**Background**

Homes, small offices and site cabins at the edge of 4G and 5G coverage use routers with four antenna ports. Their built-in antennas are often on the wrong side of a thick wall. Installers want one passive panel antenna with four ports that hangs on a wall, indoors or out, faces the cell site and joins the router through four jumper cables.

**Goals**

- Cover 617–960, 1710–2700 and 3300–4200 MHz on every port, at 50 ohm and a VSWR of 2 or less.
- Gain straight ahead of at least 5 dBi in the lowest band and 7 dBi in the others.
- At least 15 dB of isolation between ports and 12 dB front to back.
- 50 W per port, with passive intermodulation below -150 dBc for two 20 W carriers.
- Factory cost under 100 euros at 10,000 antennas a year.

**Constraints**

- At most 310 mm wide, 380 mm high (without whatever hangs below for the connections) and 110 mm from wall to front.
- At most 3.2 kg with its wall fixing, so that one person can hang it from a ladder.
- It hangs on four 5 mm hexagon-head wall screws, tightened with a spanner.
- The jumpers carry 4.3-10 plugs to IEC 61169-54: M20 x 1 coupling, 3.1 mm pin, 12 mm outer-conductor bore, 22 mm nut, tightened to 5 Nm. The mating faces must be at least 300 mm below the housing, where a fitter can reach them.
- A pull of 50 N on any connection must not disturb the joints inside.
- Outdoor use for years: rain, sun, condensation, -40 to +60 °C and gusts of 60 m/s.

---

## What the brief comes down to

The lowest frequency sets the size. At 617 MHz a wavelength is 300/0.617 = 486 mm, so a half wave is 243 mm and a quarter wave 121 mm. Four ports must share a front of 310 x 380 mm.

A 60 m/s gust gives ½ x 1.225 x 60² = 2.2 kPa. On a front of 0.28 x 0.33 m with a drag factor of 1.28, that is 260 N. At 50 W a matched port carries 50 V and 1 A; at a VSWR of 2 the current peaks at 1.33 A. At these frequencies it keeps to the conductors' skin, so their heating is to be tested, and insulators beside soldered joints must stand heat.

## Four low-band radiators in one small front

| Option | Size at 617 MHz | Result |
|---|---|---|
| Dipoles a quarter wave before a reflector | 121 mm deep before any housing | Breaks the 110 mm limit |
| Two half-wave patches, two polarisations each | 2 x 243 = 486 mm long | Breaks the 380 mm limit |
| Four shorted quarter-wave plates in a row | 3 x 134 + 116 = 518 mm | Too long |
| The same four in a square | 134 + 116 = 250 mm each way | Fits |

I take the square. Each element is a quarter turn from its neighbours, which gives two polarisations and helps isolation. One element design used four times also keeps the tooling down.

## One element for three bands

The radiator lies 41.5 mm above the reflector. Two ground straps short one edge. The path up a strap and along the plate is 42 + 83 = 125 mm, close to the quarter wave. The straps also ground each port at DC against static.

A U-shaped edge strip, not connected, couples across a 2 mm gap and widens the low band. The carrier's deck runs under that gap and loads it, so its 2 mm thickness is part of the tuning.

For the upper bands, the feed strap leans away from a grounded flare. Their faces are 5.5 mm apart along the upright stem and 33.5 mm apart near the top, like a horn. A director board above carries two unfed copper bars, 44 x 24 mm, which draw these bands forward.

## Getting from cable to element without a bad joint

The feed board carries a 3.7 mm track on 1.6 mm laminate of permittivity 3.5. With the reflector as its ground plane, the usual microstrip formula gives about 50 ohm. Ground copper is only on the board's head, where two screws clamp it to the reflector. Ground copper under the loose neck would make an unclamped contact, which is an intermodulation source.

The feed pin is soldered from behind through a 6.5 mm hole. The return current has to skirt that hole, so it is no larger than soldering needs.

The lower-left gland is 15 mm to the side of its feed. Turning that board 12° takes up 43 x sin 12° = 9 mm of this, so the lead bends gently.

Jacks in the housing wall would miss the 300 mm reach, so four coaxial leads hang down, with their faces 340 mm below the cap. A gland takes the pull first, then a saddle clamp, before it reaches solder in the housing.

In the connector, a 4.35 mm conductor in a 10 mm bore gives 60 ln(10/4.35) = 50 ohm.

## A sleeve that grows more than its reflector

A moulded tray and lid would need tools for the full 280 x 328 mm area. An extruded sleeve with two caps needs mould area of only 280 x 80 mm. The cost target decides for the sleeve.

ASA grows about 72 millionths per degree more than aluminium: 2.3 mm over 321 mm and 100 °C. The radome therefore floats. The bolts clamp only bracket, spacer and reflector. The radome has 13.5 mm holes round 12 mm spacers and is held under rubber washers squeezed from 3 to 2.5 mm. The reflector stops 3.5 mm short of the level of the cap lips at each end.

The radome's end stands in a sealed channel in each cap. Two 4 mm weep holes drain the bottom cap.

## Materials and processes at 10,000 a year

| Piece | Material | Process and what it asks |
|---|---|---|
| Radome | ASA | Extruded, cut, drilled; one section, 2.5 mm wall |
| Caps | ASA | Injection moulded; 1° draft |
| Reflector, 2 mm; bracket, 2.5 mm | Aluminium 5052-H32 | Stamped and folded; bend radius of one thickness; bracket anodised |
| Carrier | PC-ABS | Injection moulded; cored posts, pegs staked hot |
| Cable clamp | PA6 | Injection moulded; open along the pull |
| Radiator, edge strip, feed strap, flare, ground straps | Brass C260, 0.5 mm, tinned | Stamped; rounded corners on the flat pieces, pilot holes in the feed strap and flare |
| Feed board | Low-loss FR4-type laminate | Etched, drilled, routed |
| Director board | FR4 | The same |
| Connector shell and body | Brass C360, silver-plated | Turned |
| Outer contact, centre socket | Phosphor bronze, silver-plated | Turned, slit |
| Insulator | PTFE | Turned |

The mass limit settles the sheet metal. Reflector and bracket weigh about 0.8 kg in aluminium; steel of the same thickness would add 1.5 kg and bring the antenna to 4.4 kg.

Bought parts are the PTFE coax, M12 glands and locknuts, shrink sleeves, closed rivets, clinch nuts, screws, bolts, spacers and seals.

## Order of assembly

1. Build the connectors on the leads, and thread the leads through the glands in the bottom cap.
2. Clinch the nuts into the reflector. Screw on feed boards, clamps and flares; solder the leads.
3. Solder the straps into each radiator. Stake radiator and edge strip to the carrier with a U-shaped 2 mm gauge in the gap between them; take it out and stake the director board.
4. Set the elements on the reflector. Drive the ground screws through holes in the radiators and the post screws from behind, then solder the feed pins.
5. Measure VSWR while everything is still open.
6. Slide on the radome; bolt on the bracket over spacers and washers.
7. Seal and rivet the caps, tighten the glands and test intermodulation.

## Check against the brief

| Target | Verdict |
|---|---|
| VSWR 2 | To be tested; the estimate is 2.0 at 617 MHz, with no margin, so the edge strip and its gap must be retuned on the prototype |
| Gain 5 and 7 dBi | Missed: estimated 1 to 5 dBi in the lowest band, down to 6.5 in the middle band and about 5 at 4200 MHz. Before release the director's bars and their height must be worked out anew for these upper bands and measured, which may cost VSWR and some of the 11 mm of depth still free |
| Isolation 15 dB | Missed in the lowest band, estimated 9 dB; the upper bands, estimated above 20 dB, to be tested |
| Front to back 12 dB | Missed in the lowest band, estimated 4 dB; on the limit above, so the reworked director must be measured for this too |
| 50 W; intermodulation | To be tested; every RF joint inside is soldered, screwed or pressed, with no nickel plating |
| 310 x 380 x 110 mm | Met: 280 x 342 x 99 mm, over gland domes and bracket |
| 3.2 kg | Met: housing 0.8 + reflector and bracket 0.8 + elements 0.35 + connectors 0.65 + leads and fixings 0.3 = about 2.9 kg |
| Faces 300 mm down | Met: 340 mm |
| 4.3-10 plug | Sizes met: M20 x 1 thread, 2.95 mm sprung socket for the 3.1 mm pin, 12.15 mm sprung fingers for the 12 mm bore, 26 mm mouth round a nut 25.4 mm over its corners; 5 Nm through the knurled press fit to be tested |
| 50 N pull | To be tested |
| Wall screws | Met: four keyholes with 5.5 mm slots, open to a spanner from the side |
| 60 m/s | Bracket met: about 24 MPa with the wind pulling it off the wall, 72 MPa if the holes triple it, against a yield of 193 MPa. Reflector, clinch nuts and radome to be tested: as a flat strip the radome sees 25 MPa, but its flex toward the director boards is not settled: it must be worked out for the bowed front, and the wall thickened if they touch |
| Rain, sun, -40 to +60 °C | Room for growth not yet shown: from 20 to -40 °C the radome takes up 1.2 of the 1.6 mm beside the reflector, and the extruder must confirm that 0.4 mm covers the tolerances, or the reflector be made narrower. Sealing, ageing and condensation on the joints of tinned brass and aluminium to be tested |
| 100 euros | Not costed: parts and labour must be priced before release; served by the extruded sleeve, small cap moulds, stamped brass and one element used four times |

The low-band shortfalls are the price of the size limits. Four elements share a reflector of 266 x 292 mm, only 0.55 x 0.6 wavelengths at 617 MHz. A housing of the full 310 x 380 mm would add about 30% to the reflector's area, worth about 1 dB, where gain lacks up to 4 dB. Before release the buyer must either allow a larger panel, its size still to be worked out, its mass likely over the 3.2 kg limit and its cost higher, or accept the low-band figures above. The coupling gap is also sensitive: the peg holes leave 0.3 mm of play on each piece, which could put the 2 mm gap out by 0.6 mm, so a gauge sets it while radiator and strip are staked. A prototype must be measured before the dies and moulds are cut. The model still has the director's bars and their height as they were before any reworking, and the present panel size, not a larger one.

design.py (build123d, millimetres) builds the pieces and their assembly, and ends with product, the parts list, where each made piece names the folder of its shop programs. Its other words: bodies: what moves as one, the first standing still; joins: how the copies of a body hold; cables: drawn only; order: each copy with the way it comes from, and how far; stands: false if it is held, hung or bolted down; mounted: what a wall, door or bench holds; set: formed after fitting; carries: the load of its use; yearly: how many are made in a year; spec: the ratings, loads, sizes and flows of such a product.

FILE: design.py
"""Four-port wall panel antenna for 617-4200 MHz: four shorted wideband elements on one reflector, in a capped sleeve."""
import math

from build123d import *


# Housing: heights count from the underside of the bottom cap
WIDTH, HEIGHT, DROP = 280, 328, 340  # DROP: from the connector faces up to the cap
DEPTH = 80
CAP_H, CAP_WALL, CAP_R, CAP_PLAY, DRAFT = 15, 2.8, 3.5, 0.5, 1
HALF_W, HALF_D = WIDTH / 2 - 3.5, DEPTH / 2 - 3.5  # the radome's outside
CROWN, FRONT_R = 13, 28
WALL, REAR_R = 2.5, 10
ROOT_R, RADOME_Z = 0.8, CAP_WALL + 0.5  # the radome's ends stay clear of the radii in the caps
RADOME_L = HEIGHT - 2 * RADOME_Z
LIP, LIP_GAP = 2, (30, 34)  # inner wall of the caps' channel, and its gaps at the rails
BACK_PLAY = 0.2  # the channel is close where it is riveted, and takes up the radome's tolerance at the sides and front
RAIL, RAIL_X, TONGUE, RAIL_PLAY, SIDE_PLAY = 2, 125, 4, 0.6, 0.8
RIVET_X, RIVET_Z, RIVET_D, RIVET_HOLE, RIVET_CLEAR, RIVET_GRIP = (-110, -52, 52, 110), 9, 3.2, 3.3, 4, 8.1
SKIRT_Y = HALF_D + CAP_PLAY + CAP_WALL + (RIVET_Z + 1) * math.tan(math.radians(DRAFT))
WEEP_D, WEEP_AT = 4, (128, 20)

# Leads: 50 ohm semi-flexible PTFE coax through M12 x 1.5 glands
LEAD_PITCH, JACKET_D = 52, 6.5
LEAD_X = [(i - 1.5) * LEAD_PITCH for i in range(4)]
LEAD_Y, SHIELD_D, CORE_D = 13, 5.8, 1.5
GLAND_D, WELL_D, WELL_DEPTH = 12, 24, 8  # only the dome nuts stand out of the wells
SLEEVE_END, SLEEVE_WALL = 119, 1.25

# Connector: heights count from its front face
SHELL_D, WAIST_D, NOSE_D, TAIL_D = 31, 28, 27.6, 9.5
SHELL_FRONT, BEAD_Z, BEAD_R, WAIST_END, SHELL_BACK, TAIL_END = 1.5, (7.5, 14.5), 4.7, 32, 57, 64
MOUTH_D, SEAT_D, HOLLOW_D, HOLLOW_END = 26, 25.5, 24, 54  # the mouth clears a plug's 22 mm nut
TAIL_BORE, PRESS = JACKET_D + 0.1, 0.06
# 4.3-10 jack to IEC 61169-54: M20 x 1, air line of 4.35 in 10 (50 ohm), for a 3.1 pin and a 12 plug bore
THREAD_D, THREAD_PITCH, THREAD_Z, RELIEF_D = 20, 1, (2, 11), 18.4
JACK_BORE, JACK_DEPTH, INNER_D, OUTER_D, SOCKET_GRIP_D = 15.2, 12, 4.35, 10, 2.95
CONTACT_Z, FINGER_D, TIP_D, SOCKET_Z = (3.2, 16), 11.2, 12.15, (4.5, 21)
SLIT, SLIT_L, CONTACT_SLITS, SOCKET_SLITS = 0.4, 8.3, 4, 2  # a plug bends each finger 0.075, at under half its elastic limit
INSULATOR_D, INSULATOR_T = 14.5, 4  # 4.35 in 14.5 of PTFE is 50 ohm
INSULATOR_RECESS, AIR_END = 1, 22.7  # air before the insulator and behind the socket makes up for the capacitance of the steps
INSULATOR_OD, INSULATOR_BORE = INSULATOR_D - 0.05, 4.25  # grips the socket
FLANGE_Z, CUP_D, CUP_BORE, CUP_END = (13, 24), 8, 5.9, 33
SOCKET_BORE, SOCKET_DEPTH, SOCKET_BREAK, SOCKET_LIP, SOCKET_STOP_D, WIRE_BORE, WIRE_DEPTH = 3.2, 9, 0.2, 0.8, 5.4, CORE_D + 0.1, 3

# Reflector and bracket: places count from the middle of the reflector's front face
SHEET, REFLECTOR_L, FOLD_H, DIMPLE_D, DIMPLE_H, NUT_HOLE = 2, 292, 15, 20, 4, 8.7
REFLECTOR_W = 2 * (HALF_W - WALL - SIDE_PLAY)
REFLECTOR_Y = HALF_D - WALL - DIMPLE_H - SHEET
M3, M3_CLEAR, M3_WIDE, M6_CLEAR, COLLAR_H = 3, 3.4, 3.8, 6.6, 1.5
FEED_CLEAR = 6.5  # just wide enough to solder the feed pin from behind: the return current skirts this hole on its way to the flare
ARRAY_Y, ELEMENT_XY, BOLT_X = 12, 67, 96
BRACKET_T, BRACKET_R, BRACKET_L, WEB_W, BRACKET_H, BRACKET_W, BRACKET_CORNER = 2.5, 2.5, 160, 222, 20, 268, 5
# Keyholes for four 5 mm hexagon-head wall screws, which a spanner tightens from the side
KEYHOLES, KEYHOLE_D, KEYHOLE_SLOT, KEYHOLE_L = [(x, y) for x in (-124, 124) for y in (-62, 50)], 11, 5.5, 12
# The bolts clamp only metal: bracket, spacer and reflector. The radome can grow under EPDM washers squeezed 17%
SPACER_D, SPACER_L, SPACER_CLEAR, SEAL_D, SEAL_T, BONDED_T = 12, 5, 13.5, 20, 3, 1

# Element: x runs from the shorted edge to the open end, z up from the reflector
CARRIER_W, CARRIER_T, DECK, BRASS = 116, 2, 41.5, 0.5
POST_XY, POST_D, POST_BORE, PILOT_D, PILOT_L = 51, 7.5, 4.4, 2.4, 12
PEG_D, PEG_HOLE, HEAD_D, HEAD_H = 3, 3.6, 5.5, 1.3
# Ground strap and arm are a quarter wave at the foot of the low band; the edge strip, coupled across a gap on the deck, widens the band
RADIATOR_X, RADIATOR_W, ARM_W, FORK_X, RADIATOR_PEGS = (-54, 32), 82, 8, -20, [(22, -37), (22, 37)]
STRIP_X, STRIP_SPAN, STRIP_W, STRIP_END_W, STRIP_PEGS = (-10, 42), 116, 15, 8, [(x, s * y) for x, y in ((0, 50.5), (38, 37)) for s in (-1, 1)]
# Feed strap and ground flare open like a horn, which sends 1710 to 4200 MHz forward. Outlines are (half width, length)
FEED_X, FEED_BEND, FEED_LEAN, FEED_REACH, FEED_PIN, FEED_NECK, FEED_W, FEED_TAB_Y = 4, 26, 70, 28, 2.3, 16, 76, (-30, 0, 30)
FEED_SLANT, FEED_TOP = FEED_REACH / math.sin(math.radians(FEED_LEAN)), FEED_BEND + FEED_REACH / math.tan(math.radians(FEED_LEAN))
STEM = [(FEED_PIN / 2, -1), (FEED_PIN / 2, 2.2), (16, 9), (FEED_NECK / 2, FEED_BEND - 1.5)]
SLANT = [(FEED_NECK / 2, 1.5), (FEED_W / 2, 17)]
SLANT_PLANE = Plane((0, 0, FEED_BEND), x_dir=(0, 1, 0), z_dir=(FEED_TOP - FEED_BEND, 0, FEED_REACH))
FLARE_X, FLARE_H, FLARE_TOP, FLARE_FOOT, FLARE_SIDE, FLARE_ARCH, FLARE_SCREWS = 10, 37, 13, 12, [(18, 4.5), (24, 10.5)], (12, 4.5), [(7, -12), (7, 12)]
GROUND_X, GROUND_Y, GROUND_W, FOOT_L, FOOT_HOLE = -51, (-30, 30), 9, 13, 7.5
TAB_W, TAB_H, TAB_R, SOLDER_GAP, DRIVER_HOLE, DIE_PILOT_D, DIE_PILOT_AT = 5, 3, 0.8, 0.1, 7, 4, 22
WINDOW = [(-27, 40), (-10, 40), (1, 18), (7, 18)]
DIRECTOR_X, DIRECTOR_Z, DIRECTOR, PILLAR_Y, PILLAR_D = 15, 47.5, (58, 54, 1), 22, 5.5
BAR, BAR_PITCH = (24, 44), 30  # copper bars that draw the upper bands forward
BOARD_X, BOARD_W, BOARD_T, NECK_END, NECK_W = (-4, 35), 32, 1.6, 20, 8.4
NOTCH_X, NOTCH_W, BOARD_SCREWS = 25, 5.4, [(29, -11.5), (29, 11.5)]
FEED_HOLE, TRACK_W = 2.7, 3.7  # 3.7 on 1.6 of low-loss laminate is 50 ohm, with the reflector as its ground plane
CORE_PAD_X, CORE_PAD, CORE_PAD_GAP = 22, (4, 4.4), 0.6  # a wide pad close to the ground makes up for the bared centre wire's inductance
CLAMP, CLAMP_SCREWS, CLAMP_WALL, CLAMP_BITE, CLAMP_BACK, EDGE_CLAMP_Y = (26, 9), [(-9, 0), (9, 0)], 2.5, 0.35, 43, -80
BOARD_TURNS = (-12, 0, 0, 0)  # the first feed board points at its gland, so that its lead bends gently

ON_FLOOR = (Align.CENTER, Align.CENTER, Align.MIN)
UNDER_FLOOR = (Align.CENTER, Align.CENTER, Align.MAX)
PEGS = RADIATOR_PEGS + STRIP_PEGS
POSTS = [(x, y) for x in (-POST_XY, POST_XY) for y in (-POST_XY, POST_XY)]
PILLARS = [(DIRECTOR_X, y) for y in (-PILLAR_Y, PILLAR_Y)]
TABS = [(FEED_X - FEED_REACH, y) for y in FEED_TAB_Y] + [(GROUND_X, y) for y in GROUND_Y]
BRACKET_HOLES = [(x, y) for x in (-BOLT_X, BOLT_X) for y in (-ELEMENT_XY, ELEMENT_XY)]
BOLTS = [(x, ARRAY_Y + y) for x, y in BRACKET_HOLES]

# Places on the reflector, in the order of the leads. Each element is a quarter turn from its neighbours: two polarisations
ELEMENTS = [Pos(0, ARRAY_Y) * Rot(0, 0, -90 * i) * Pos(-ELEMENT_XY, -ELEMENT_XY) for i in range(4)]
FEEDS = [e * Pos(FEED_X, 0) for e in ELEMENTS]
FLARES = [e * Pos(FLARE_X, 0) for e in ELEMENTS]
BOARDS = [Pos(f.position) * Rot(0, 0, turn - 90) for f, turn in zip(FEEDS, BOARD_TURNS)]
GROUNDS = [e * Pos(GROUND_X, y) for e in ELEMENTS for y in GROUND_Y]
CLAMPS = [b * Pos(CLAMP_BACK, 0) * Rot(0, 0, 90) for b in BOARDS] + [Pos(x, EDGE_CLAMP_Y) for x in LEAD_X[1:3]]
POST_SCREWS = [e * Pos(p) for e in ELEMENTS for p in POSTS]
M3_SCREWS = [*(g * Pos(FOOT_HOLE, 0, BRASS) for g in GROUNDS),
             *(f * Pos(*p, BRASS) for f in FLARES for p in FLARE_SCREWS),
             *(b * Pos(*p, BOARD_T) for b in BOARDS for p in BOARD_SCREWS),
             *(c * Pos(*p, CLAMP_WALL) for c in CLAMPS for p in CLAMP_SCREWS)]
TAPPED = [(s.position.X, s.position.Y) for s in M3_SCREWS]
RADOME_HOLES = [*((x, z, RIVET_CLEAR) for x in RIVET_X for z in (RIVET_Z - RADOME_Z, HEIGHT - RIVET_Z - RADOME_Z)),
                *((x, RADOME_L / 2 + y, SPACER_CLEAR) for x, y in BOLTS)]

# Half sections of the turned pieces as (radius, z): outside, then bore, each from the front; a third number is an arc's radius
SHELL_OUT = [(NOSE_D / 2 - 0.3, SHELL_FRONT), (NOSE_D / 2, SHELL_FRONT + 0.3), (NOSE_D / 2, BEAD_Z[0]), (WAIST_D / 2, BEAD_Z[1], BEAD_R),
             (WAIST_D / 2, WAIST_END), (SHELL_D / 2, WAIST_END + 3), (SHELL_D / 2, SHELL_BACK - 1), (SHELL_D / 2 - 1, SHELL_BACK),
             (TAIL_D / 2, SHELL_BACK), (TAIL_D / 2, TAIL_END - 0.5), (TAIL_D / 2 - 0.5, TAIL_END)]
SHELL_IN = [(MOUTH_D / 2, SHELL_FRONT), (MOUTH_D / 2, FLANGE_Z[0] - 1), (SEAT_D / 2, FLANGE_Z[0]), (SEAT_D / 2, FLANGE_Z[1]),
            (HOLLOW_D / 2, FLANGE_Z[1]), (HOLLOW_D / 2, HOLLOW_END), (TAIL_BORE / 2, HOLLOW_END), (TAIL_BORE / 2, TAIL_END)]
FLANGE_R, COLLAR_R, SHOULDER_Z = (SEAT_D + PRESS) / 2, (INSULATOR_D + PRESS) / 2, CONTACT_Z[1] + INSULATOR_T
BODY_OUT = [(RELIEF_D / 2 - 0.4, 0), (RELIEF_D / 2, 0.4), (RELIEF_D / 2, THREAD_Z[0]), (THREAD_D / 2, THREAD_Z[0] + 0.8),
            (THREAD_D / 2, THREAD_Z[1] - 0.8), (RELIEF_D / 2, THREAD_Z[1]), (RELIEF_D / 2, FLANGE_Z[0]), (FLANGE_R, FLANGE_Z[0]),
            (FLANGE_R, FLANGE_Z[1] - 0.6), (FLANGE_R - 0.25, FLANGE_Z[1]), (CUP_D / 2, FLANGE_Z[1]), (CUP_D / 2, CUP_END - 0.3), (CUP_D / 2 - 0.3, CUP_END)]
BODY_IN = [(JACK_BORE / 2 + 0.3, 0), (JACK_BORE / 2, 0.3), (JACK_BORE / 2, JACK_DEPTH - 0.6), (INSULATOR_D / 2, JACK_DEPTH), (INSULATOR_D / 2, SHOULDER_Z),
           (OUTER_D / 2, SHOULDER_Z), (OUTER_D / 2, AIR_END), (CUP_BORE / 2, AIR_END), (CUP_BORE / 2, CUP_END)]
CONTACT_OUT = [(FINGER_D / 2, CONTACT_Z[0]), (TIP_D / 2, CONTACT_Z[0] + 0.9), (TIP_D / 2, CONTACT_Z[0] + 1.4), (FINGER_D / 2, CONTACT_Z[0] + 2.3),
               (FINGER_D / 2, JACK_DEPTH), (COLLAR_R, JACK_DEPTH), (COLLAR_R, CONTACT_Z[1])]
CONTACT_IN = [(OUTER_D / 2, z) for z in CONTACT_Z]
SOCKET_OUT = [(INNER_D / 2 - SOCKET_BREAK, SOCKET_Z[0]), (INNER_D / 2, SOCKET_Z[0] + SOCKET_BREAK), (INNER_D / 2, SHOULDER_Z),
              (SOCKET_STOP_D / 2, SHOULDER_Z), (SOCKET_STOP_D / 2, SOCKET_Z[1])]
SOCKET_IN = [(r, SOCKET_Z[0] + z) for r, z in ((SOCKET_GRIP_D / 2 + SOCKET_BREAK, 0), (SOCKET_GRIP_D / 2, SOCKET_BREAK), (SOCKET_GRIP_D / 2, SOCKET_LIP),
                                               (SOCKET_BORE / 2, SOCKET_LIP + 0.5), (SOCKET_BORE / 2, SOCKET_DEPTH), (0, SOCKET_DEPTH))]


def turned(outside, bore):
    """A half section revolved about z."""
    points = outside + bore[::-1]
    with BuildPart() as part:
        with BuildSketch(Plane.XZ):
            with BuildLine():
                for a, b in zip(points, points[1:] + points[:1]):
                    if len(b) == 3:
                        RadiusArc(a[:2], b[:2], -b[2])
                    else:
                        Line(a[:2], b)
            make_face()
        revolve(axis=Axis.Z)
    return part.part


def bent(points, thickness, radius):
    """The section of a bent strip along its middle line."""
    with BuildSketch() as section:
        with BuildLine() as middle:
            FilletPolyline(*points, radius=radius + thickness / 2)
        trace(middle.line, thickness)
    return section.sketch


def mirrored(half):
    """A polygon, symmetric about x = 0."""
    return Polygon(*half, *((-x, y) for x, y in half[::-1]), align=None, mode=Mode.PRIVATE)


def outline(grow=0):
    """The radome's outside, grown or shrunk: a flat back and a bowed front."""
    with BuildSketch() as sketch:
        with BuildLine():
            side = Polyline((-HALF_W, CROWN - HALF_D), (-HALF_W, HALF_D), (HALF_W, HALF_D), (HALF_W, CROWN - HALF_D))
            ThreePointArc(side @ 1, (0, -HALF_D), side @ 0)
        make_face()
        fillet(sketch.vertices().group_by(Axis.Y)[0], FRONT_R)
        fillet(sketch.vertices().group_by(Axis.Y)[-1], REAR_R)
        if grow:
            offset(amount=grow)
    return sketch.sketch


def radome_section():
    with BuildSketch() as sketch:
        add(outline())
        add(outline(-WALL), mode=Mode.SUBTRACT)
        # The reflector's folded sides slide between a rail behind and a tongue in front
        rail_h = DIMPLE_H - RAIL_PLAY + 1
        with Locations(*((x, HALF_D - WALL + 1 - rail_h / 2) for x in (-RAIL_X, RAIL_X))):
            RectangleRounded(RAIL, rail_h, 0.8)
        with Locations(*((s * (HALF_W - WALL + (1 - TONGUE) / 2), REFLECTOR_Y - FOLD_H - RAIL_PLAY - RAIL / 2) for s in (-1, 1))):
            RectangleRounded(TONGUE + 1, RAIL, 0.8)
    return sketch.sketch


def make_radome():
    with BuildPart() as radome:
        extrude(radome_section(), RADOME_L, dir=(0, 0, 1))
        with BuildSketch(Plane.XZ.offset(-HALF_D)):  # rivet and bolt holes in the back
            for x, z, d in RADOME_HOLES:
                with Locations((x, z)):
                    Circle(d / 2)
        extrude(amount=WALL, mode=Mode.SUBTRACT)
    return radome.part


def make_top_cap(drilled=True):
    """Open side up. The radome's end stands in the channel between skirt and lip."""
    with BuildPart() as cap:
        extrude(outline(CAP_PLAY + CAP_WALL), CAP_H, dir=(0, 0, 1), taper=-DRAFT)
        fillet(cap.edges().group_by(Axis.Z)[0], CAP_R)
        with BuildSketch(Plane.XY.offset(CAP_WALL)):
            add(Pos(0, BACK_PLAY - CAP_PLAY) * outline(CAP_PLAY))
        extrude(amount=CAP_H, taper=-DRAFT, mode=Mode.SUBTRACT)
        with BuildSketch(Plane.XY.offset(CAP_WALL)):  # lip
            with Locations((0, CAP_PLAY - BACK_PLAY)):
                add(outline(-WALL - CAP_PLAY))
                add(outline(-WALL - CAP_PLAY - LIP), mode=Mode.SUBTRACT)
            with Locations(*((x, HALF_D - LIP_GAP[1] / 2) for x in (-HALF_W, HALF_W))):
                Rectangle(*LIP_GAP, mode=Mode.SUBTRACT)
        extrude(amount=CAP_H - CAP_WALL - 0.5, taper=DRAFT)
        fillet(cap.edges().filter_by_position(Axis.Z, CAP_WALL - 0.1, CAP_WALL + 0.1), ROOT_R)
        if drilled:  # rivet holes
            with Locations(*(Pos(x, SKIRT_Y, RIVET_Z) * Rot(-90, 0, 0) for x in RIVET_X)):
                Hole(RIVET_HOLE / 2, RIVET_GRIP + 1)
    return cap.part


def make_bottom_cap(drilled=True):
    """The top cap's shape, with gland wells and weep holes"""
    glands = [(x, LEAD_Y) for x in LEAD_X]
    with BuildPart() as cap:
        add(make_top_cap(drilled))
        with BuildSketch(Plane.XY.offset(CAP_WALL)):
            with Locations(*glands):
                Circle(WELL_D / 2 + CAP_WALL)
        extrude(amount=WELL_DEPTH, taper=DRAFT)
        fillet(cap.edges(Select.LAST).filter_by(GeomType.CIRCLE).filter_by(lambda e: e.is_closed), ROOT_R)
        with BuildSketch():
            with Locations(*glands):
                Circle(WELL_D / 2)
        extrude(amount=WELL_DEPTH, taper=DRAFT, mode=Mode.SUBTRACT)
        fillet(cap.edges(Select.LAST).group_by(Axis.Z)[-1], ROOT_R)
        with Locations(*glands):
            Hole((GLAND_D + 0.3) / 2)
        with Locations(*((s * WEEP_AT[0], WEEP_AT[1]) for s in (-1, 1))):
            Hole(WEEP_D / 2)
    return cap.part


def make_reflector():
    """Front face at z = 0, sides folded forward; tapped collars and four dimples for clinch nuts behind"""
    with BuildPart() as reflector:
        with BuildSketch(Plane.XZ) as section:
            with Locations((0, -SHEET)):
                RectangleRounded(REFLECTOR_W, 2 * FOLD_H, 2 * SHEET, align=(Align.CENTER, Align.MIN))
            RectangleRounded(REFLECTOR_W - 2 * SHEET, 2 * FOLD_H, SHEET, align=(Align.CENTER, Align.MIN), mode=Mode.SUBTRACT)
            Rectangle(REFLECTOR_W, 2 * FOLD_H, mode=Mode.INTERSECT)
        extrude(amount=REFLECTOR_L / 2, both=True)
        with Locations(*((x, y, -SHEET) for x, y in TAPPED)):
            Cylinder((M3 + SHEET) / 2, COLLAR_H, align=UNDER_FLOOR)
            Hole(M3 / 2)
        for z, mode in ((-SHEET, Mode.ADD), (0, Mode.SUBTRACT)):
            with Locations(*((x, y, z) for x, y in BOLTS)):
                Cone(DIMPLE_D / 2, DIMPLE_D / 2 + DIMPLE_H, DIMPLE_H, align=UNDER_FLOOR, mode=mode)
        for places, d in ((POST_SCREWS, M3_WIDE), (BOLTS, NUT_HOLE), (FEEDS, FEED_CLEAR)):
            with Locations(*places):
                Hole(d / 2)
    return reflector.part


def make_bracket():
    """A hat section: web on z = 0, keyholes in the flanges"""
    x, low, high = (WEB_W - BRACKET_T) / 2, BRACKET_T / 2, BRACKET_H - BRACKET_T / 2
    with BuildPart() as bracket:
        with BuildSketch(Plane.XZ):
            add(bent([(-BRACKET_W / 2, high), (-x, high), (-x, low), (x, low), (x, high), (BRACKET_W / 2, high)], BRACKET_T, BRACKET_R))
        extrude(amount=BRACKET_L / 2, both=True)
        fillet(bracket.edges().filter_by(Axis.Z).filter_by(lambda e: abs(e.center().X) > BRACKET_W / 2 - 1), BRACKET_CORNER)
        with Locations(*BRACKET_HOLES):
            Hole(M6_CLEAR / 2)
        with BuildSketch():
            with Locations(*KEYHOLES):
                Circle(KEYHOLE_D / 2)
                SlotCenterPoint((0, KEYHOLE_L / 2), (0, KEYHOLE_L), KEYHOLE_SLOT)
        extrude(amount=BRACKET_H, mode=Mode.SUBTRACT)
    return bracket.part

def make_carrier(staked=True):
    """A deck on four cored posts. Its pegs are moulded straight and staked hot into heads"""
    under = DECK - CARRIER_T
    with BuildPart() as carrier:
        with BuildSketch(Plane.XY.offset(under)) as deck:
            RectangleRounded(CARRIER_W, CARRIER_W, CARRIER_W / 2 - POST_XY)
            Polygon(*((x, -y) for x, y in WINDOW), *WINDOW[::-1], align=None, mode=Mode.SUBTRACT)  # the soldered straps drop through windows
            fillet(deck.face().inner_wires()[0].vertices(), 2)
            with Locations(*((GROUND_X + FOOT_L / 2, y) for y in GROUND_Y)):
                RectangleRounded(FOOT_L + 4, GROUND_W + 3, 2, mode=Mode.SUBTRACT)
        extrude(amount=CARRIER_T)
        for places, d, z, height, taper, mode in (
                (POSTS, POST_D, 0, under, -DRAFT, Mode.ADD),
                (POSTS, POST_BORE, PILOT_L, DECK, -DRAFT, Mode.SUBTRACT),
                (POSTS, PILOT_D, 0, PILOT_L, DRAFT / 2, Mode.SUBTRACT),
                (PILLARS, PILLAR_D, DECK, DIRECTOR_Z - DECK, DRAFT, Mode.ADD),
                (PILLARS, PILLAR_D / 2, under, DIRECTOR_Z - DECK, DRAFT, Mode.SUBTRACT)):
            with BuildSketch(Plane.XY.offset(z)):
                with Locations(*places):
                    Circle(d / 2)
            extrude(amount=height, taper=taper, mode=mode)
        for places, z, grip in ((PEGS, DECK, BRASS), (PILLARS, DIRECTOR_Z, DIRECTOR[2])):
            with Locations(*((x, y, z) for x, y in places)):
                Cylinder(PEG_D / 2, grip, align=ON_FLOOR)
                with Locations((0, 0, grip)):
                    if staked:
                        Cylinder(HEAD_D / 2, HEAD_H, align=ON_FLOOR)
                    else:
                        Cone(PEG_D / 2, PEG_D / 2 - 0.1, HEAD_H * (HEAD_D / (PEG_D - 0.1)) ** 2, align=ON_FLOOR)
    return carrier.part


def make_radiator():
    """A base that takes the straps, and two arms for the low band"""
    with BuildPart() as radiator:
        with BuildSketch() as flat:
            with Locations((RADIATOR_X[0], 0)):
                Rectangle(RADIATOR_X[1] - RADIATOR_X[0], RADIATOR_W, align=(Align.MIN, Align.CENTER))
            with Locations((FORK_X, 0)):
                Rectangle(CARRIER_W, RADIATOR_W - 2 * ARM_W, align=(Align.MIN, Align.CENTER), mode=Mode.SUBTRACT)
            fillet(flat.vertices(), 2)
            with Locations(*RADIATOR_PEGS):
                Circle(PEG_HOLE / 2, mode=Mode.SUBTRACT)
            with Locations(*((GROUND_X + FOOT_HOLE, y) for y in GROUND_Y)):
                Circle(DRIVER_HOLE / 2, mode=Mode.SUBTRACT)
            with Locations(*TABS):
                SlotCenterToCenter(TAB_W, BRASS + 2 * SOLDER_GAP, rotation=90, mode=Mode.SUBTRACT)
        extrude(amount=BRASS)
    return radiator.part


def make_edge_strip():
    """A U round the radiator's open end, coupled across the gap"""
    with BuildPart() as strip:
        with BuildSketch() as flat:
            with Locations((STRIP_X[0], 0)):
                Rectangle(STRIP_X[1] - STRIP_X[0], STRIP_SPAN, align=(Align.MIN, Align.CENTER))
                Rectangle(STRIP_X[1] - STRIP_X[0] - STRIP_END_W, STRIP_SPAN - 2 * STRIP_W, align=(Align.MIN, Align.CENTER), mode=Mode.SUBTRACT)
            fillet(flat.vertices(), 2)
            with Locations(*STRIP_PEGS):
                Circle(PEG_HOLE / 2, mode=Mode.SUBTRACT)
        extrude(amount=BRASS)
    return strip.part


def make_feed_strap():
    """A pin for the feed board, a stem, a slant that widens, and three tabs for the radiator"""
    with BuildPart() as strap:
        with BuildSketch(Plane.XZ):
            add(bent([(0, STEM[0][1]), (0, FEED_BEND), (-FEED_REACH, FEED_TOP), (-FEED_REACH, DECK)], BRASS, BRASS))
        extrude(amount=FEED_W / 2, both=True)
        for plane, half in ((Plane.YZ, [*STEM, (FEED_NECK / 2, FEED_BEND)]), (SLANT_PLANE, [(FEED_NECK / 2, -1), *SLANT])):
            with BuildSketch(plane):
                add(mirrored([(FEED_W, half[0][1]), (FEED_W, half[-1][1])]))
                add(mirrored(half), mode=Mode.SUBTRACT)
            extrude(amount=2 * BRASS, both=True, mode=Mode.SUBTRACT)
        with Locations(SLANT_PLANE * Pos(0, DIE_PILOT_AT)):
            Cylinder(DIE_PILOT_D / 2, 2 * BRASS, mode=Mode.SUBTRACT)
        with Locations(*((-FEED_REACH, y, DECK) for y in FEED_TAB_Y)):
            Box(BRASS, TAB_W, TAB_H, align=ON_FLOOR)
        fillet(strap.edges().filter_by(Axis.X).group_by(Axis.Z)[-1], TAB_R)
    return strap.part


def make_ground_flare():
    """A channel on two feet that faces the feed strap; a feed board can pass through its arch"""
    with BuildPart() as flare:
        with BuildSketch(Plane.XZ):
            add(bent([(FLARE_FOOT, BRASS / 2), (0, BRASS / 2), (0, FLARE_H), (FLARE_TOP, FLARE_H)], BRASS, BRASS))
        extrude(amount=FLARE_SIDE[1][0], both=True)
        with BuildSketch(Plane.YZ):
            add(mirrored([(FLARE_SIDE[0][0], 0), *FLARE_SIDE, (FLARE_SIDE[1][0], DECK)]))
            RectangleRounded(FLARE_ARCH[0], 2 * FLARE_ARCH[1], 1, mode=Mode.SUBTRACT)
        extrude(amount=FLARE_TOP, both=True, mode=Mode.INTERSECT)
        with Locations(*FLARE_SCREWS):
            Hole(M3_WIDE / 2)
        with Locations(*((x, y, FLARE_H) for x, y in FLARE_SCREWS)):
            Cylinder(DRIVER_HOLE / 2, 2 * BRASS, mode=Mode.SUBTRACT)
        with Locations(Plane.YZ * Pos(0, DIE_PILOT_AT)):
            Cylinder(DIE_PILOT_D / 2, 2 * BRASS, mode=Mode.SUBTRACT)
    return flare.part


def make_ground_strap():
    """An L, screwed to the reflector and soldered into the radiator. It grounds the port at DC against static"""
    with BuildPart() as strap:
        with BuildSketch(Plane.XZ):
            add(bent([(FOOT_L, BRASS / 2), (0, BRASS / 2), (0, DECK)], BRASS, BRASS))
        extrude(amount=GROUND_W / 2, both=True)
        with Locations((0, 0, DECK)):
            Box(BRASS, TAB_W, TAB_H, align=ON_FLOOR)
        fillet(strap.edges().filter_by(Axis.X).group_by(Axis.Z)[-1], TAB_R)
        with Locations((FOOT_HOLE, 0)):
            Hole(M3_WIDE / 2)
    return strap.part


def make_director_board():
    """Parasitic: its copper bars are driven by the radiator's field and have no lead"""
    with BuildPart() as board:
        with BuildSketch():
            Rectangle(*DIRECTOR[:2])
            with Locations((0, -PILLAR_Y), (0, PILLAR_Y)):
                Circle(PEG_HOLE / 2, mode=Mode.SUBTRACT)
        extrude(amount=DIRECTOR[2])
    return board.part


def make_feed_board():
    """The feed strap's hole is the origin; the lead's bared shield lies in the notch"""
    with BuildPart() as board:
        with BuildSketch() as flat:
            with Locations((BOARD_X[0], 0)):
                Rectangle(NECK_END - BOARD_X[0], NECK_W, align=(Align.MIN, Align.CENTER))
            with Locations((NECK_END, 0)):
                Rectangle(BOARD_X[1] - NECK_END, BOARD_W, align=(Align.MIN, Align.CENTER))
            fillet(flat.vertices(), 1)
            with Locations((NOTCH_X, 0)):
                RectangleRounded(BOARD_W, NOTCH_W, 1, align=(Align.MIN, Align.CENTER), mode=Mode.SUBTRACT)
            Circle(FEED_HOLE / 2, mode=Mode.SUBTRACT)
            with Locations(*BOARD_SCREWS):
                Circle(M3_CLEAR / 2, mode=Mode.SUBTRACT)
        extrude(amount=BOARD_T)
    return board.part


def arch(r):
    """A round-topped arch over the lead, its legs drafted."""
    lean = math.radians(2 * DRAFT)
    x, y = r * math.cos(lean), JACKET_D / 2 - CLAMP_BITE + r * math.sin(lean)
    foot = x + y * math.tan(lean)
    with BuildSketch() as sketch:
        with BuildLine():
            Polyline((-x, y), (-foot, 0), (foot, 0), (x, y))
            RadiusArc((x, y), (-x, y), -r)
        make_face()
    return sketch.sketch


def make_cable_clamp():
    """A saddle that presses the lead onto the reflector"""
    with BuildPart() as clamp:
        with BuildSketch(Plane.XZ):
            Rectangle(CLAMP[0], CLAMP_WALL, align=(Align.CENTER, Align.MIN))
            add(arch(JACKET_D / 2 + CLAMP_WALL))
            add(arch(JACKET_D / 2), mode=Mode.SUBTRACT)
        extrude(amount=CLAMP[1], both=True)
        with BuildSketch():
            RectangleRounded(*CLAMP, 3)
        extrude(amount=JACKET_D + CLAMP_WALL, taper=DRAFT, mode=Mode.INTERSECT)
        with Locations(*CLAMP_SCREWS):
            Hole(M3_CLEAR / 2)
    return clamp.part


def make_connector_shell():
    return turned(SHELL_OUT, SHELL_IN)


def make_connector_body():
    """Its flange is knurled: it carries the plug's 5 Nm into the shell, which is held in soft-jawed pliers"""
    return turned(BODY_OUT, BODY_IN)


def slit(part, front, cuts):
    """Each saw cut across the front end makes two more spring fingers."""
    with BuildPart() as fingers:
        add(part)
        with Locations(*(Pos(0, 0, front) * Rot(0, 0, 180 * i / cuts) for i in range(cuts))):
            Box(THREAD_D, SLIT, SLIT_L, align=ON_FLOOR, mode=Mode.SUBTRACT)
    return fingers.part


def make_outer_contact():
    return slit(turned(CONTACT_OUT, CONTACT_IN), CONTACT_Z[0], CONTACT_SLITS)


def make_centre_socket():
    """Its lip grips the plug's pin, and the lead's centre wire is soldered in behind. The collar stops on the insulator"""
    with BuildPart() as socket:
        add(turned(SOCKET_OUT, [*SOCKET_IN, (0, SOCKET_Z[1])]))
        with Locations((0, 0, SOCKET_Z[1])):
            Hole(WIRE_BORE / 2, WIRE_DEPTH)
    return slit(socket.part, SOCKET_Z[0], SOCKET_SLITS)


def make_insulator():
    with BuildPart() as insulator:
        Cylinder(INSULATOR_OD / 2, INSULATOR_T, align=ON_FLOOR)
        Hole(INSULATOR_BORE / 2)
        Cylinder(OUTER_D / 2, INSULATOR_RECESS, align=ON_FLOOR, mode=Mode.SUBTRACT)
    return insulator.part


# Bought parts
def make_shrink_sleeve():
    bore = [(TAIL_D / 2, SHELL_BACK), (TAIL_D / 2, TAIL_END), (JACKET_D / 2, TAIL_END + 1.5), (JACKET_D / 2, SLEEVE_END)]
    outside = [(r + SLEEVE_WALL, z) for r, z in bore]
    outside[2] = (outside[2][0], TAIL_END + 3)
    return turned(outside, bore)


def make_gland():
    with BuildPart() as gland:
        add(turned([(6, -8), (6, 5.5), (8.35, 5.5), (8.35, 16), (6, 22, 9)], [(JACKET_D / 2, -8), (JACKET_D / 2, 22)]))
        add(hexagon(15, 3.5, GLAND_D))
    return gland.part


def hexagon(across_flats, height, bore=0):
    with BuildPart() as part:
        with BuildSketch():
            RegularPolygon(across_flats / 2, 6, major_radius=False)
            if bore:
                Circle(bore / 2, mode=Mode.SUBTRACT)
        extrude(amount=height)
    return part.part


def ring(bore, d, height):
    return turned([(d / 2, 0), (d / 2, height)], [(bore / 2, 0), (bore / 2, height)])


def pan_screw(d, length, head_d):
    return turned([(d / 2, -length), (d / 2, 0), (head_d / 2, 0), (head_d / 2, 1.1), (1.6, 2.4, 2)], [(0, -length), (0, 2.4)])


def make_bolt():
    with BuildPart() as bolt:
        add(hexagon(10, 4))
        Cylinder(3, 16, align=UNDER_FLOOR)
    return bolt.part


def make_clinch_nut():
    return turned([(NUT_HOLE / 2, -0.9), (NUT_HOLE / 2, 0), (5.5, 0), (5.5, 4)], [(3, -0.9), (3, 4)])


def make_rivet():
    """Closed at its end; as set, through skirt, radome and lip"""
    r, z = RIVET_D / 2, -RIVET_GRIP
    return turned([(r, z - 3), (2.3, z - 1), (2.3, z), (r, z), (r, 0), (3, 0), (1, 1.1, 4)], [(0, z - 3), (0, z), (0.9, z), (0.9, 1.1)])


HOUSING = Pos(0, 0, DROP)
PANEL = HOUSING * Pos(0, REFLECTOR_Y, HEIGHT / 2) * Rot(90, 0, 0)
BACK = PANEL * Pos(0, ARRAY_Y, -SHEET - DIMPLE_H - SPACER_L) * Rot(0, 180, 0)
JACKS = [Pos(x, LEAD_Y) for x in LEAD_X]

if __name__ == "__main__":
    carrier, radiator, edge_strip, feed_strap, ground_strap = make_carrier(), make_radiator(), make_edge_strip(), make_feed_strap(), make_ground_strap()
    director, feed_board, clamp, gland, sleeve = make_director_board(), make_feed_board(), make_cable_clamp(), make_gland(), make_shrink_sleeve()
    shell, body, contact, socket, insulator = make_connector_shell(), make_connector_body(), make_outer_contact(), make_centre_socket(), make_insulator()
    screw, post_screw, bolt, rivet = pan_screw(M3, 6, 5.6), pan_screw(2.9, 13, 5.5), make_bolt(), make_rivet()
    flare, nut, locknut = make_ground_flare(), make_clinch_nut(), hexagon(17, 5, GLAND_D)
    spacer, seal, bonded_seal = ring(6.4, SPACER_D, SPACER_L), ring(SPACER_D, SEAL_D, SEAL_T), ring(6.7, 11, BONDED_T)
    assembly = Compound(children=[
        HOUSING * Pos(0, 0, RADOME_Z) * make_radome(),  # Radome-1
        HOUSING * make_bottom_cap(),  # Bottom cap-1
        HOUSING * Pos(0, 0, HEIGHT) * Rot(0, 180, 0) * make_top_cap(),  # Top cap-1
        *[HOUSING * Pos(x, SKIRT_Y, z) * Rot(-90, 0, 0) * rivet for z in (RIVET_Z, HEIGHT - RIVET_Z) for x in RIVET_X],  # Blind rivet
        PANEL * make_reflector(),  # Reflector-1
        *[PANEL * Pos(*p, -DIMPLE_H) * nut for p in BOLTS],  # Clinch nut
        *[PANEL * e * carrier for e in ELEMENTS],  # Carrier
        *[PANEL * e * Pos(0, 0, DECK) * radiator for e in ELEMENTS],  # Radiator
        *[PANEL * e * Pos(0, 0, DECK) * edge_strip for e in ELEMENTS],  # Edge strip
        *[PANEL * e * Pos(DIRECTOR_X, 0, DIRECTOR_Z) * director for e in ELEMENTS],  # Director board
        *[PANEL * f * feed_strap for f in FEEDS],  # Feed strap
        *[PANEL * f * flare for f in FLARES],  # Ground flare
        *[PANEL * g * ground_strap for g in GROUNDS],  # Ground strap
        *[PANEL * b * feed_board for b in BOARDS],  # Feed board
        *[PANEL * c * clamp for c in CLAMPS],  # Cable clamp
        *[PANEL * s * screw for s in M3_SCREWS],  # Screw
        *[PANEL * s * Pos(0, 0, -SHEET) * Rot(180, 0, 0) * post_screw for s in POST_SCREWS],  # Post screw
        *[BACK * Pos(*p, -SPACER_L) * spacer for p in BRACKET_HOLES],  # Spacer
        *[BACK * Pos(*p, (WALL - SPACER_L - SEAL_T) / 2) * seal for p in BRACKET_HOLES],  # Sealing washer
        BACK * make_bracket(),  # Wall bracket-1
        *[BACK * Pos(*p, BRACKET_T) * bonded_seal for p in BRACKET_HOLES],  # Bonded seal
        *[BACK * Pos(*p, BRACKET_T + BONDED_T) * bolt for p in BRACKET_HOLES],  # Bolt
        *[j * Pos(0, 0, DROP + WELL_DEPTH) * Rot(180, 0, 0) * gland for j in JACKS],  # Cable gland
        *[j * Pos(0, 0, DROP + WELL_DEPTH + CAP_WALL) * locknut for j in JACKS],  # Gland locknut
        *[j * sleeve for j in JACKS],  # Shrink sleeve
        *[j * shell for j in JACKS],  # Connector shell
        *[j * body for j in JACKS],  # Connector body
        *[j * contact for j in JACKS],  # Outer contact
        *[j * Pos(0, 0, CONTACT_Z[1]) * insulator for j in JACKS],  # Insulator
        *[j * socket for j in JACKS],  # Centre socket
    ])


def copies(name, count=4):
    return [f"{name}-{i + 1}" for i in range(count)]


def pairs(a, b, how):
    return [[x, y, how] for x, y in zip(copies(a), copies(b))]

def lead(i):
    """One bought coax, soldered at both ends, as three cables in one another: jacket, shield and centre wire, without the PTFE between"""
    def up(point):
        return ["frame", list(point), [0, 0, 1]]

    def on_board(x, z=JACKET_D / 2):
        place = PANEL * BOARDS[i] * Pos(x, 0, z)
        return ["frame", list(place.position), list(-place.x_axis.direction)]

    def at_jack(z):
        return up((LEAD_X[i], LEAD_Y, z))

    run = [at_jack(SLEEVE_END), at_jack(DROP - 14), at_jack(DROP + WELL_DEPTH + 8)]
    if i in (1, 2):
        run += [up((PANEL * Pos(LEAD_X[i], y, JACKET_D / 2)).position) for y in (EDGE_CLAMP_Y - 6, EDGE_CLAMP_Y + 6)]
    run.append(on_board(CLAMP_BACK + 6))
    return [{"d": JACKET_D, "finish": "#1673d6 plastic", "through": [at_jack(CUP_END + 2), *run, on_board(BOARD_X[1] + 1)]},
            {"d": SHIELD_D, "finish": "tin", "through": [at_jack(AIR_END), *run, on_board(NOTCH_X)]},
            {"d": CORE_D, "finish": "silver", "through": [at_jack(SOCKET_Z[1] - WIRE_DEPTH), *run, on_board(NOTCH_X), on_board(CORE_PAD_X - 1, BOARD_T + CORE_D / 2)]}]


WHITE, FRONT, REAR, ABOVE, BELOW = "#f0f0f0 plastic", [0, -1, 0], [0, 1, 0], [0, 0, 1], [0, 0, -1]
SCREWS = copies("Screw", len(M3_SCREWS))  # eight for the ground straps, eight for the flares, then boards and clamps
product = {
    "name": "Four-port 4G/5G panel antenna",
    "yearly": 10000,
    "pieces": {
        "Radome": {"folder": "radome", "material": "ASA", "finish": WHITE},  # the weatherproof kind of ABS
        "Top cap": {"folder": "top_cap", "material": "ASA", "finish": WHITE},
        "Bottom cap": {"folder": "bottom_cap", "material": "ASA", "finish": WHITE},
        "Reflector": {"folder": "reflector", "material": "aluminium 5052-H32", "finish": "aluminium", "threads": [
            {"male": False, "d": M3, "pitch": 0.5, "from": [x, y, 0], "to": [x, y, -SHEET - COLLAR_H]} for x, y in TAPPED]},
        "Wall bracket": {"folder": "wall_bracket", "material": "aluminium 5052-H32", "finish": "anodised aluminium"},
        "Carrier": {"folder": "carrier", "material": "PC-ABS", "finish": WHITE, "set": True},
        "Cable clamp": {"folder": "cable_clamp", "material": "PA6", "finish": WHITE},
        "Radiator": {"folder": "radiator", "material": "brass C260", "finish": "tin"},
        "Edge strip": {"folder": "edge_strip", "material": "brass C260", "finish": "tin"},
        "Feed strap": {"folder": "feed_strap", "material": "brass C260", "finish": "tin"},
        "Ground flare": {"folder": "ground_flare", "material": "brass C260", "finish": "tin"},
        "Ground strap": {"folder": "ground_strap", "material": "brass C260", "finish": "tin"},
        "Director board": {"folder": "director_board", "material": "FR4", "finish": "green"},
        "Feed board": {"folder": "feed_board", "material": "FR4", "finish": "green"},
        "Connector shell": {"folder": "connector_shell", "material": "brass C360", "finish": "silver"},
        "Connector body": {"folder": "connector_body", "material": "brass C360", "finish": "silver"},
        "Outer contact": {"folder": "outer_contact", "material": "phosphor bronze", "finish": "silver"},
        "Centre socket": {"folder": "centre_socket", "material": "phosphor bronze", "finish": "silver"},
        "Insulator": {"folder": "insulator", "material": "PTFE", "finish": WHITE},
        "Cable gland": {"bought": "GLAND M12", "finish": "black plastic", "material": "PA6"},
        "Gland locknut": {"bought": "nylon gland locknut M12x1.5", "finish": "black plastic", "material": "PA6", "grams": 1,
                          "threads": [{"male": False, "d": GLAND_D, "pitch": 1.5, "from": [0, 0, 0], "to": [0, 0, 5]}]},
        "Shrink sleeve": {"bought": "adhesive-lined heat-shrink tube 12/4", "finish": "black rubber", "material": "polyolefin", "grams": 2},
        "Blind rivet": {"bought": "closed-end blind rivet ISO 15973 3.2x12.5", "finish": "aluminium", "material": "aluminium 5052-H32", "grams": 0.5, "set": True},
        "Clinch nut": {"bought": "CLINCH M6", "finish": "stainless steel"},
        "Screw": {"bought": "ISO7045 M3x6", "finish": "stainless steel"},  # screws and bolts have a nylon locking patch
        "Bolt": {"bought": "ISO4017 M6x16", "finish": "stainless steel"},
        "Post screw": {"bought": "TAPPING 2.9x13", "finish": "stainless steel"},
        "Spacer": {"bought": "spacer 6.4x12x5", "finish": "stainless steel", "material": "stainless steel 304", "grams": 3.2},
        "Sealing washer": {"bought": "EPDM sealing washer 12x20x3", "finish": "black rubber", "material": "rubber EPDM", "grams": 0.7},
        "Bonded seal": {"bought": "bonded seal M6 6.7x11x1", "finish": "stainless steel", "material": "stainless steel 304", "grams": 0.4},
    },
    "bodies": {"frame": ["Wall bracket-1"]},
    "joins": [
        *([n, "Reflector-1", "press"] for n in copies("Clinch nut")),  # clinched: the sheet flows into the nut's undercut
        ["Top cap-1", "Radome-1", "glue"], ["Bottom cap-1", "Radome-1", "glue"],  # neutral-cure sealant fills the channels; the rivets hold
        *pairs("Carrier", "Radiator", "stake"), *pairs("Carrier", "Edge strip", "stake"), *pairs("Carrier", "Director board", "stake"),
        *pairs("Feed strap", "Feed board", "solder"), *pairs("Feed strap", "Radiator", "solder"),  # soft solder, by iron
        *([g, f"Radiator-{i // 2 + 1}", "solder"] for i, g in enumerate(copies("Ground strap", 8))),
        *pairs("Connector body", "Connector shell", "press"), *pairs("Outer contact", "Connector body", "press"),
        *pairs("Centre socket", "Insulator", "press"), *pairs("Shrink sleeve", "Connector shell", "glue"),
    ],
    "cables": [cable for i in range(4) for cable in lead(i)],
    "order": [
        *({"group": f"connector {i}", "steps": [
            {"put": [f"Connector body-{i}"]},
            {"put": [f"Insulator-{i}"], "from": BELOW, "travel": 20},
            {"put": [f"Outer contact-{i}"], "from": BELOW, "travel": 15},
            {"put": [f"Centre socket-{i}"], "from": ABOVE, "travel": 30},
            {"put": [f"Connector shell-{i}"], "from": ABOVE, "travel": 30},
            {"put": [f"Shrink sleeve-{i}"], "from": ABOVE, "travel": 10}]} for i in range(1, 5)),
        {"group": "bottom", "steps": [
            {"put": ["Bottom cap-1"]},
            {"put": copies("Cable gland"), "from": BELOW, "travel": 20},
            {"put": copies("Gland locknut"), "from": ABOVE, "travel": 10}]},
        {"put": ["Reflector-1"]},  # the leads, threaded through the glands by now, are soldered and clamped with the feed boards
        {"put": copies("Clinch nut"), "from": FRONT, "travel": 10},
        {"put": copies("Feed board") + copies("Cable clamp", len(CLAMPS)), "from": FRONT, "travel": 20},
        {"put": SCREWS[16:], "from": FRONT, "travel": 20},
        {"put": copies("Ground flare"), "from": FRONT, "travel": 20},
        {"put": SCREWS[8:16], "from": FRONT, "travel": 45},
        *(step for i in range(1, 5) for step in (
            {"group": f"element {i}", "steps": [
                {"put": [f"Radiator-{i}"]},
                {"put": [f"Feed strap-{i}", f"Ground strap-{2 * i - 1}", f"Ground strap-{2 * i}"], "from": REAR, "travel": 10},
                {"put": [f"Carrier-{i}"], "from": REAR, "travel": 60},
                {"put": [f"Edge strip-{i}"], "from": FRONT, "travel": 20},
                {"put": [f"Director board-{i}"], "from": FRONT, "travel": 20}]},
            {"put": [f"@element {i}"], "from": FRONT, "travel": 60})),
        {"put": SCREWS[:8], "from": FRONT, "travel": 55},
        {"put": copies("Post screw", 16), "from": REAR, "travel": 15},
        {"put": ["Radome-1"], "from": ABOVE, "travel": HEIGHT},
        {"put": copies("Spacer"), "from": REAR, "travel": 10},
        {"put": copies("Sealing washer"), "from": REAR, "travel": 10},
        {"put": ["Wall bracket-1"], "from": REAR, "travel": 10},
        {"put": copies("Bonded seal"), "from": REAR, "travel": 25},
        {"put": copies("Bolt"), "from": REAR, "travel": 35},
        {"put": ["@bottom"], "from": BELOW, "travel": 20},
        *({"put": [f"@connector {i}"], "from": BELOW, "travel": 20} for i in range(1, 5)),
        {"put": ["Top cap-1"], "from": ABOVE, "travel": 20},
        {"put": copies("Blind rivet", 8), "from": REAR, "travel": 15},
    ],
    "stands": False,
    "mounted": ["Wall bracket-1"],
    "carries": [{"on": ["Radome-1"], "newtons": 260, "way": REAR}],  # a gust of 60 m/s over the whole front, not a lasting load
    "spec": {"size": [WIDTH, None, None], "mates": [["Connector body-1", "M20x1"]]},
}
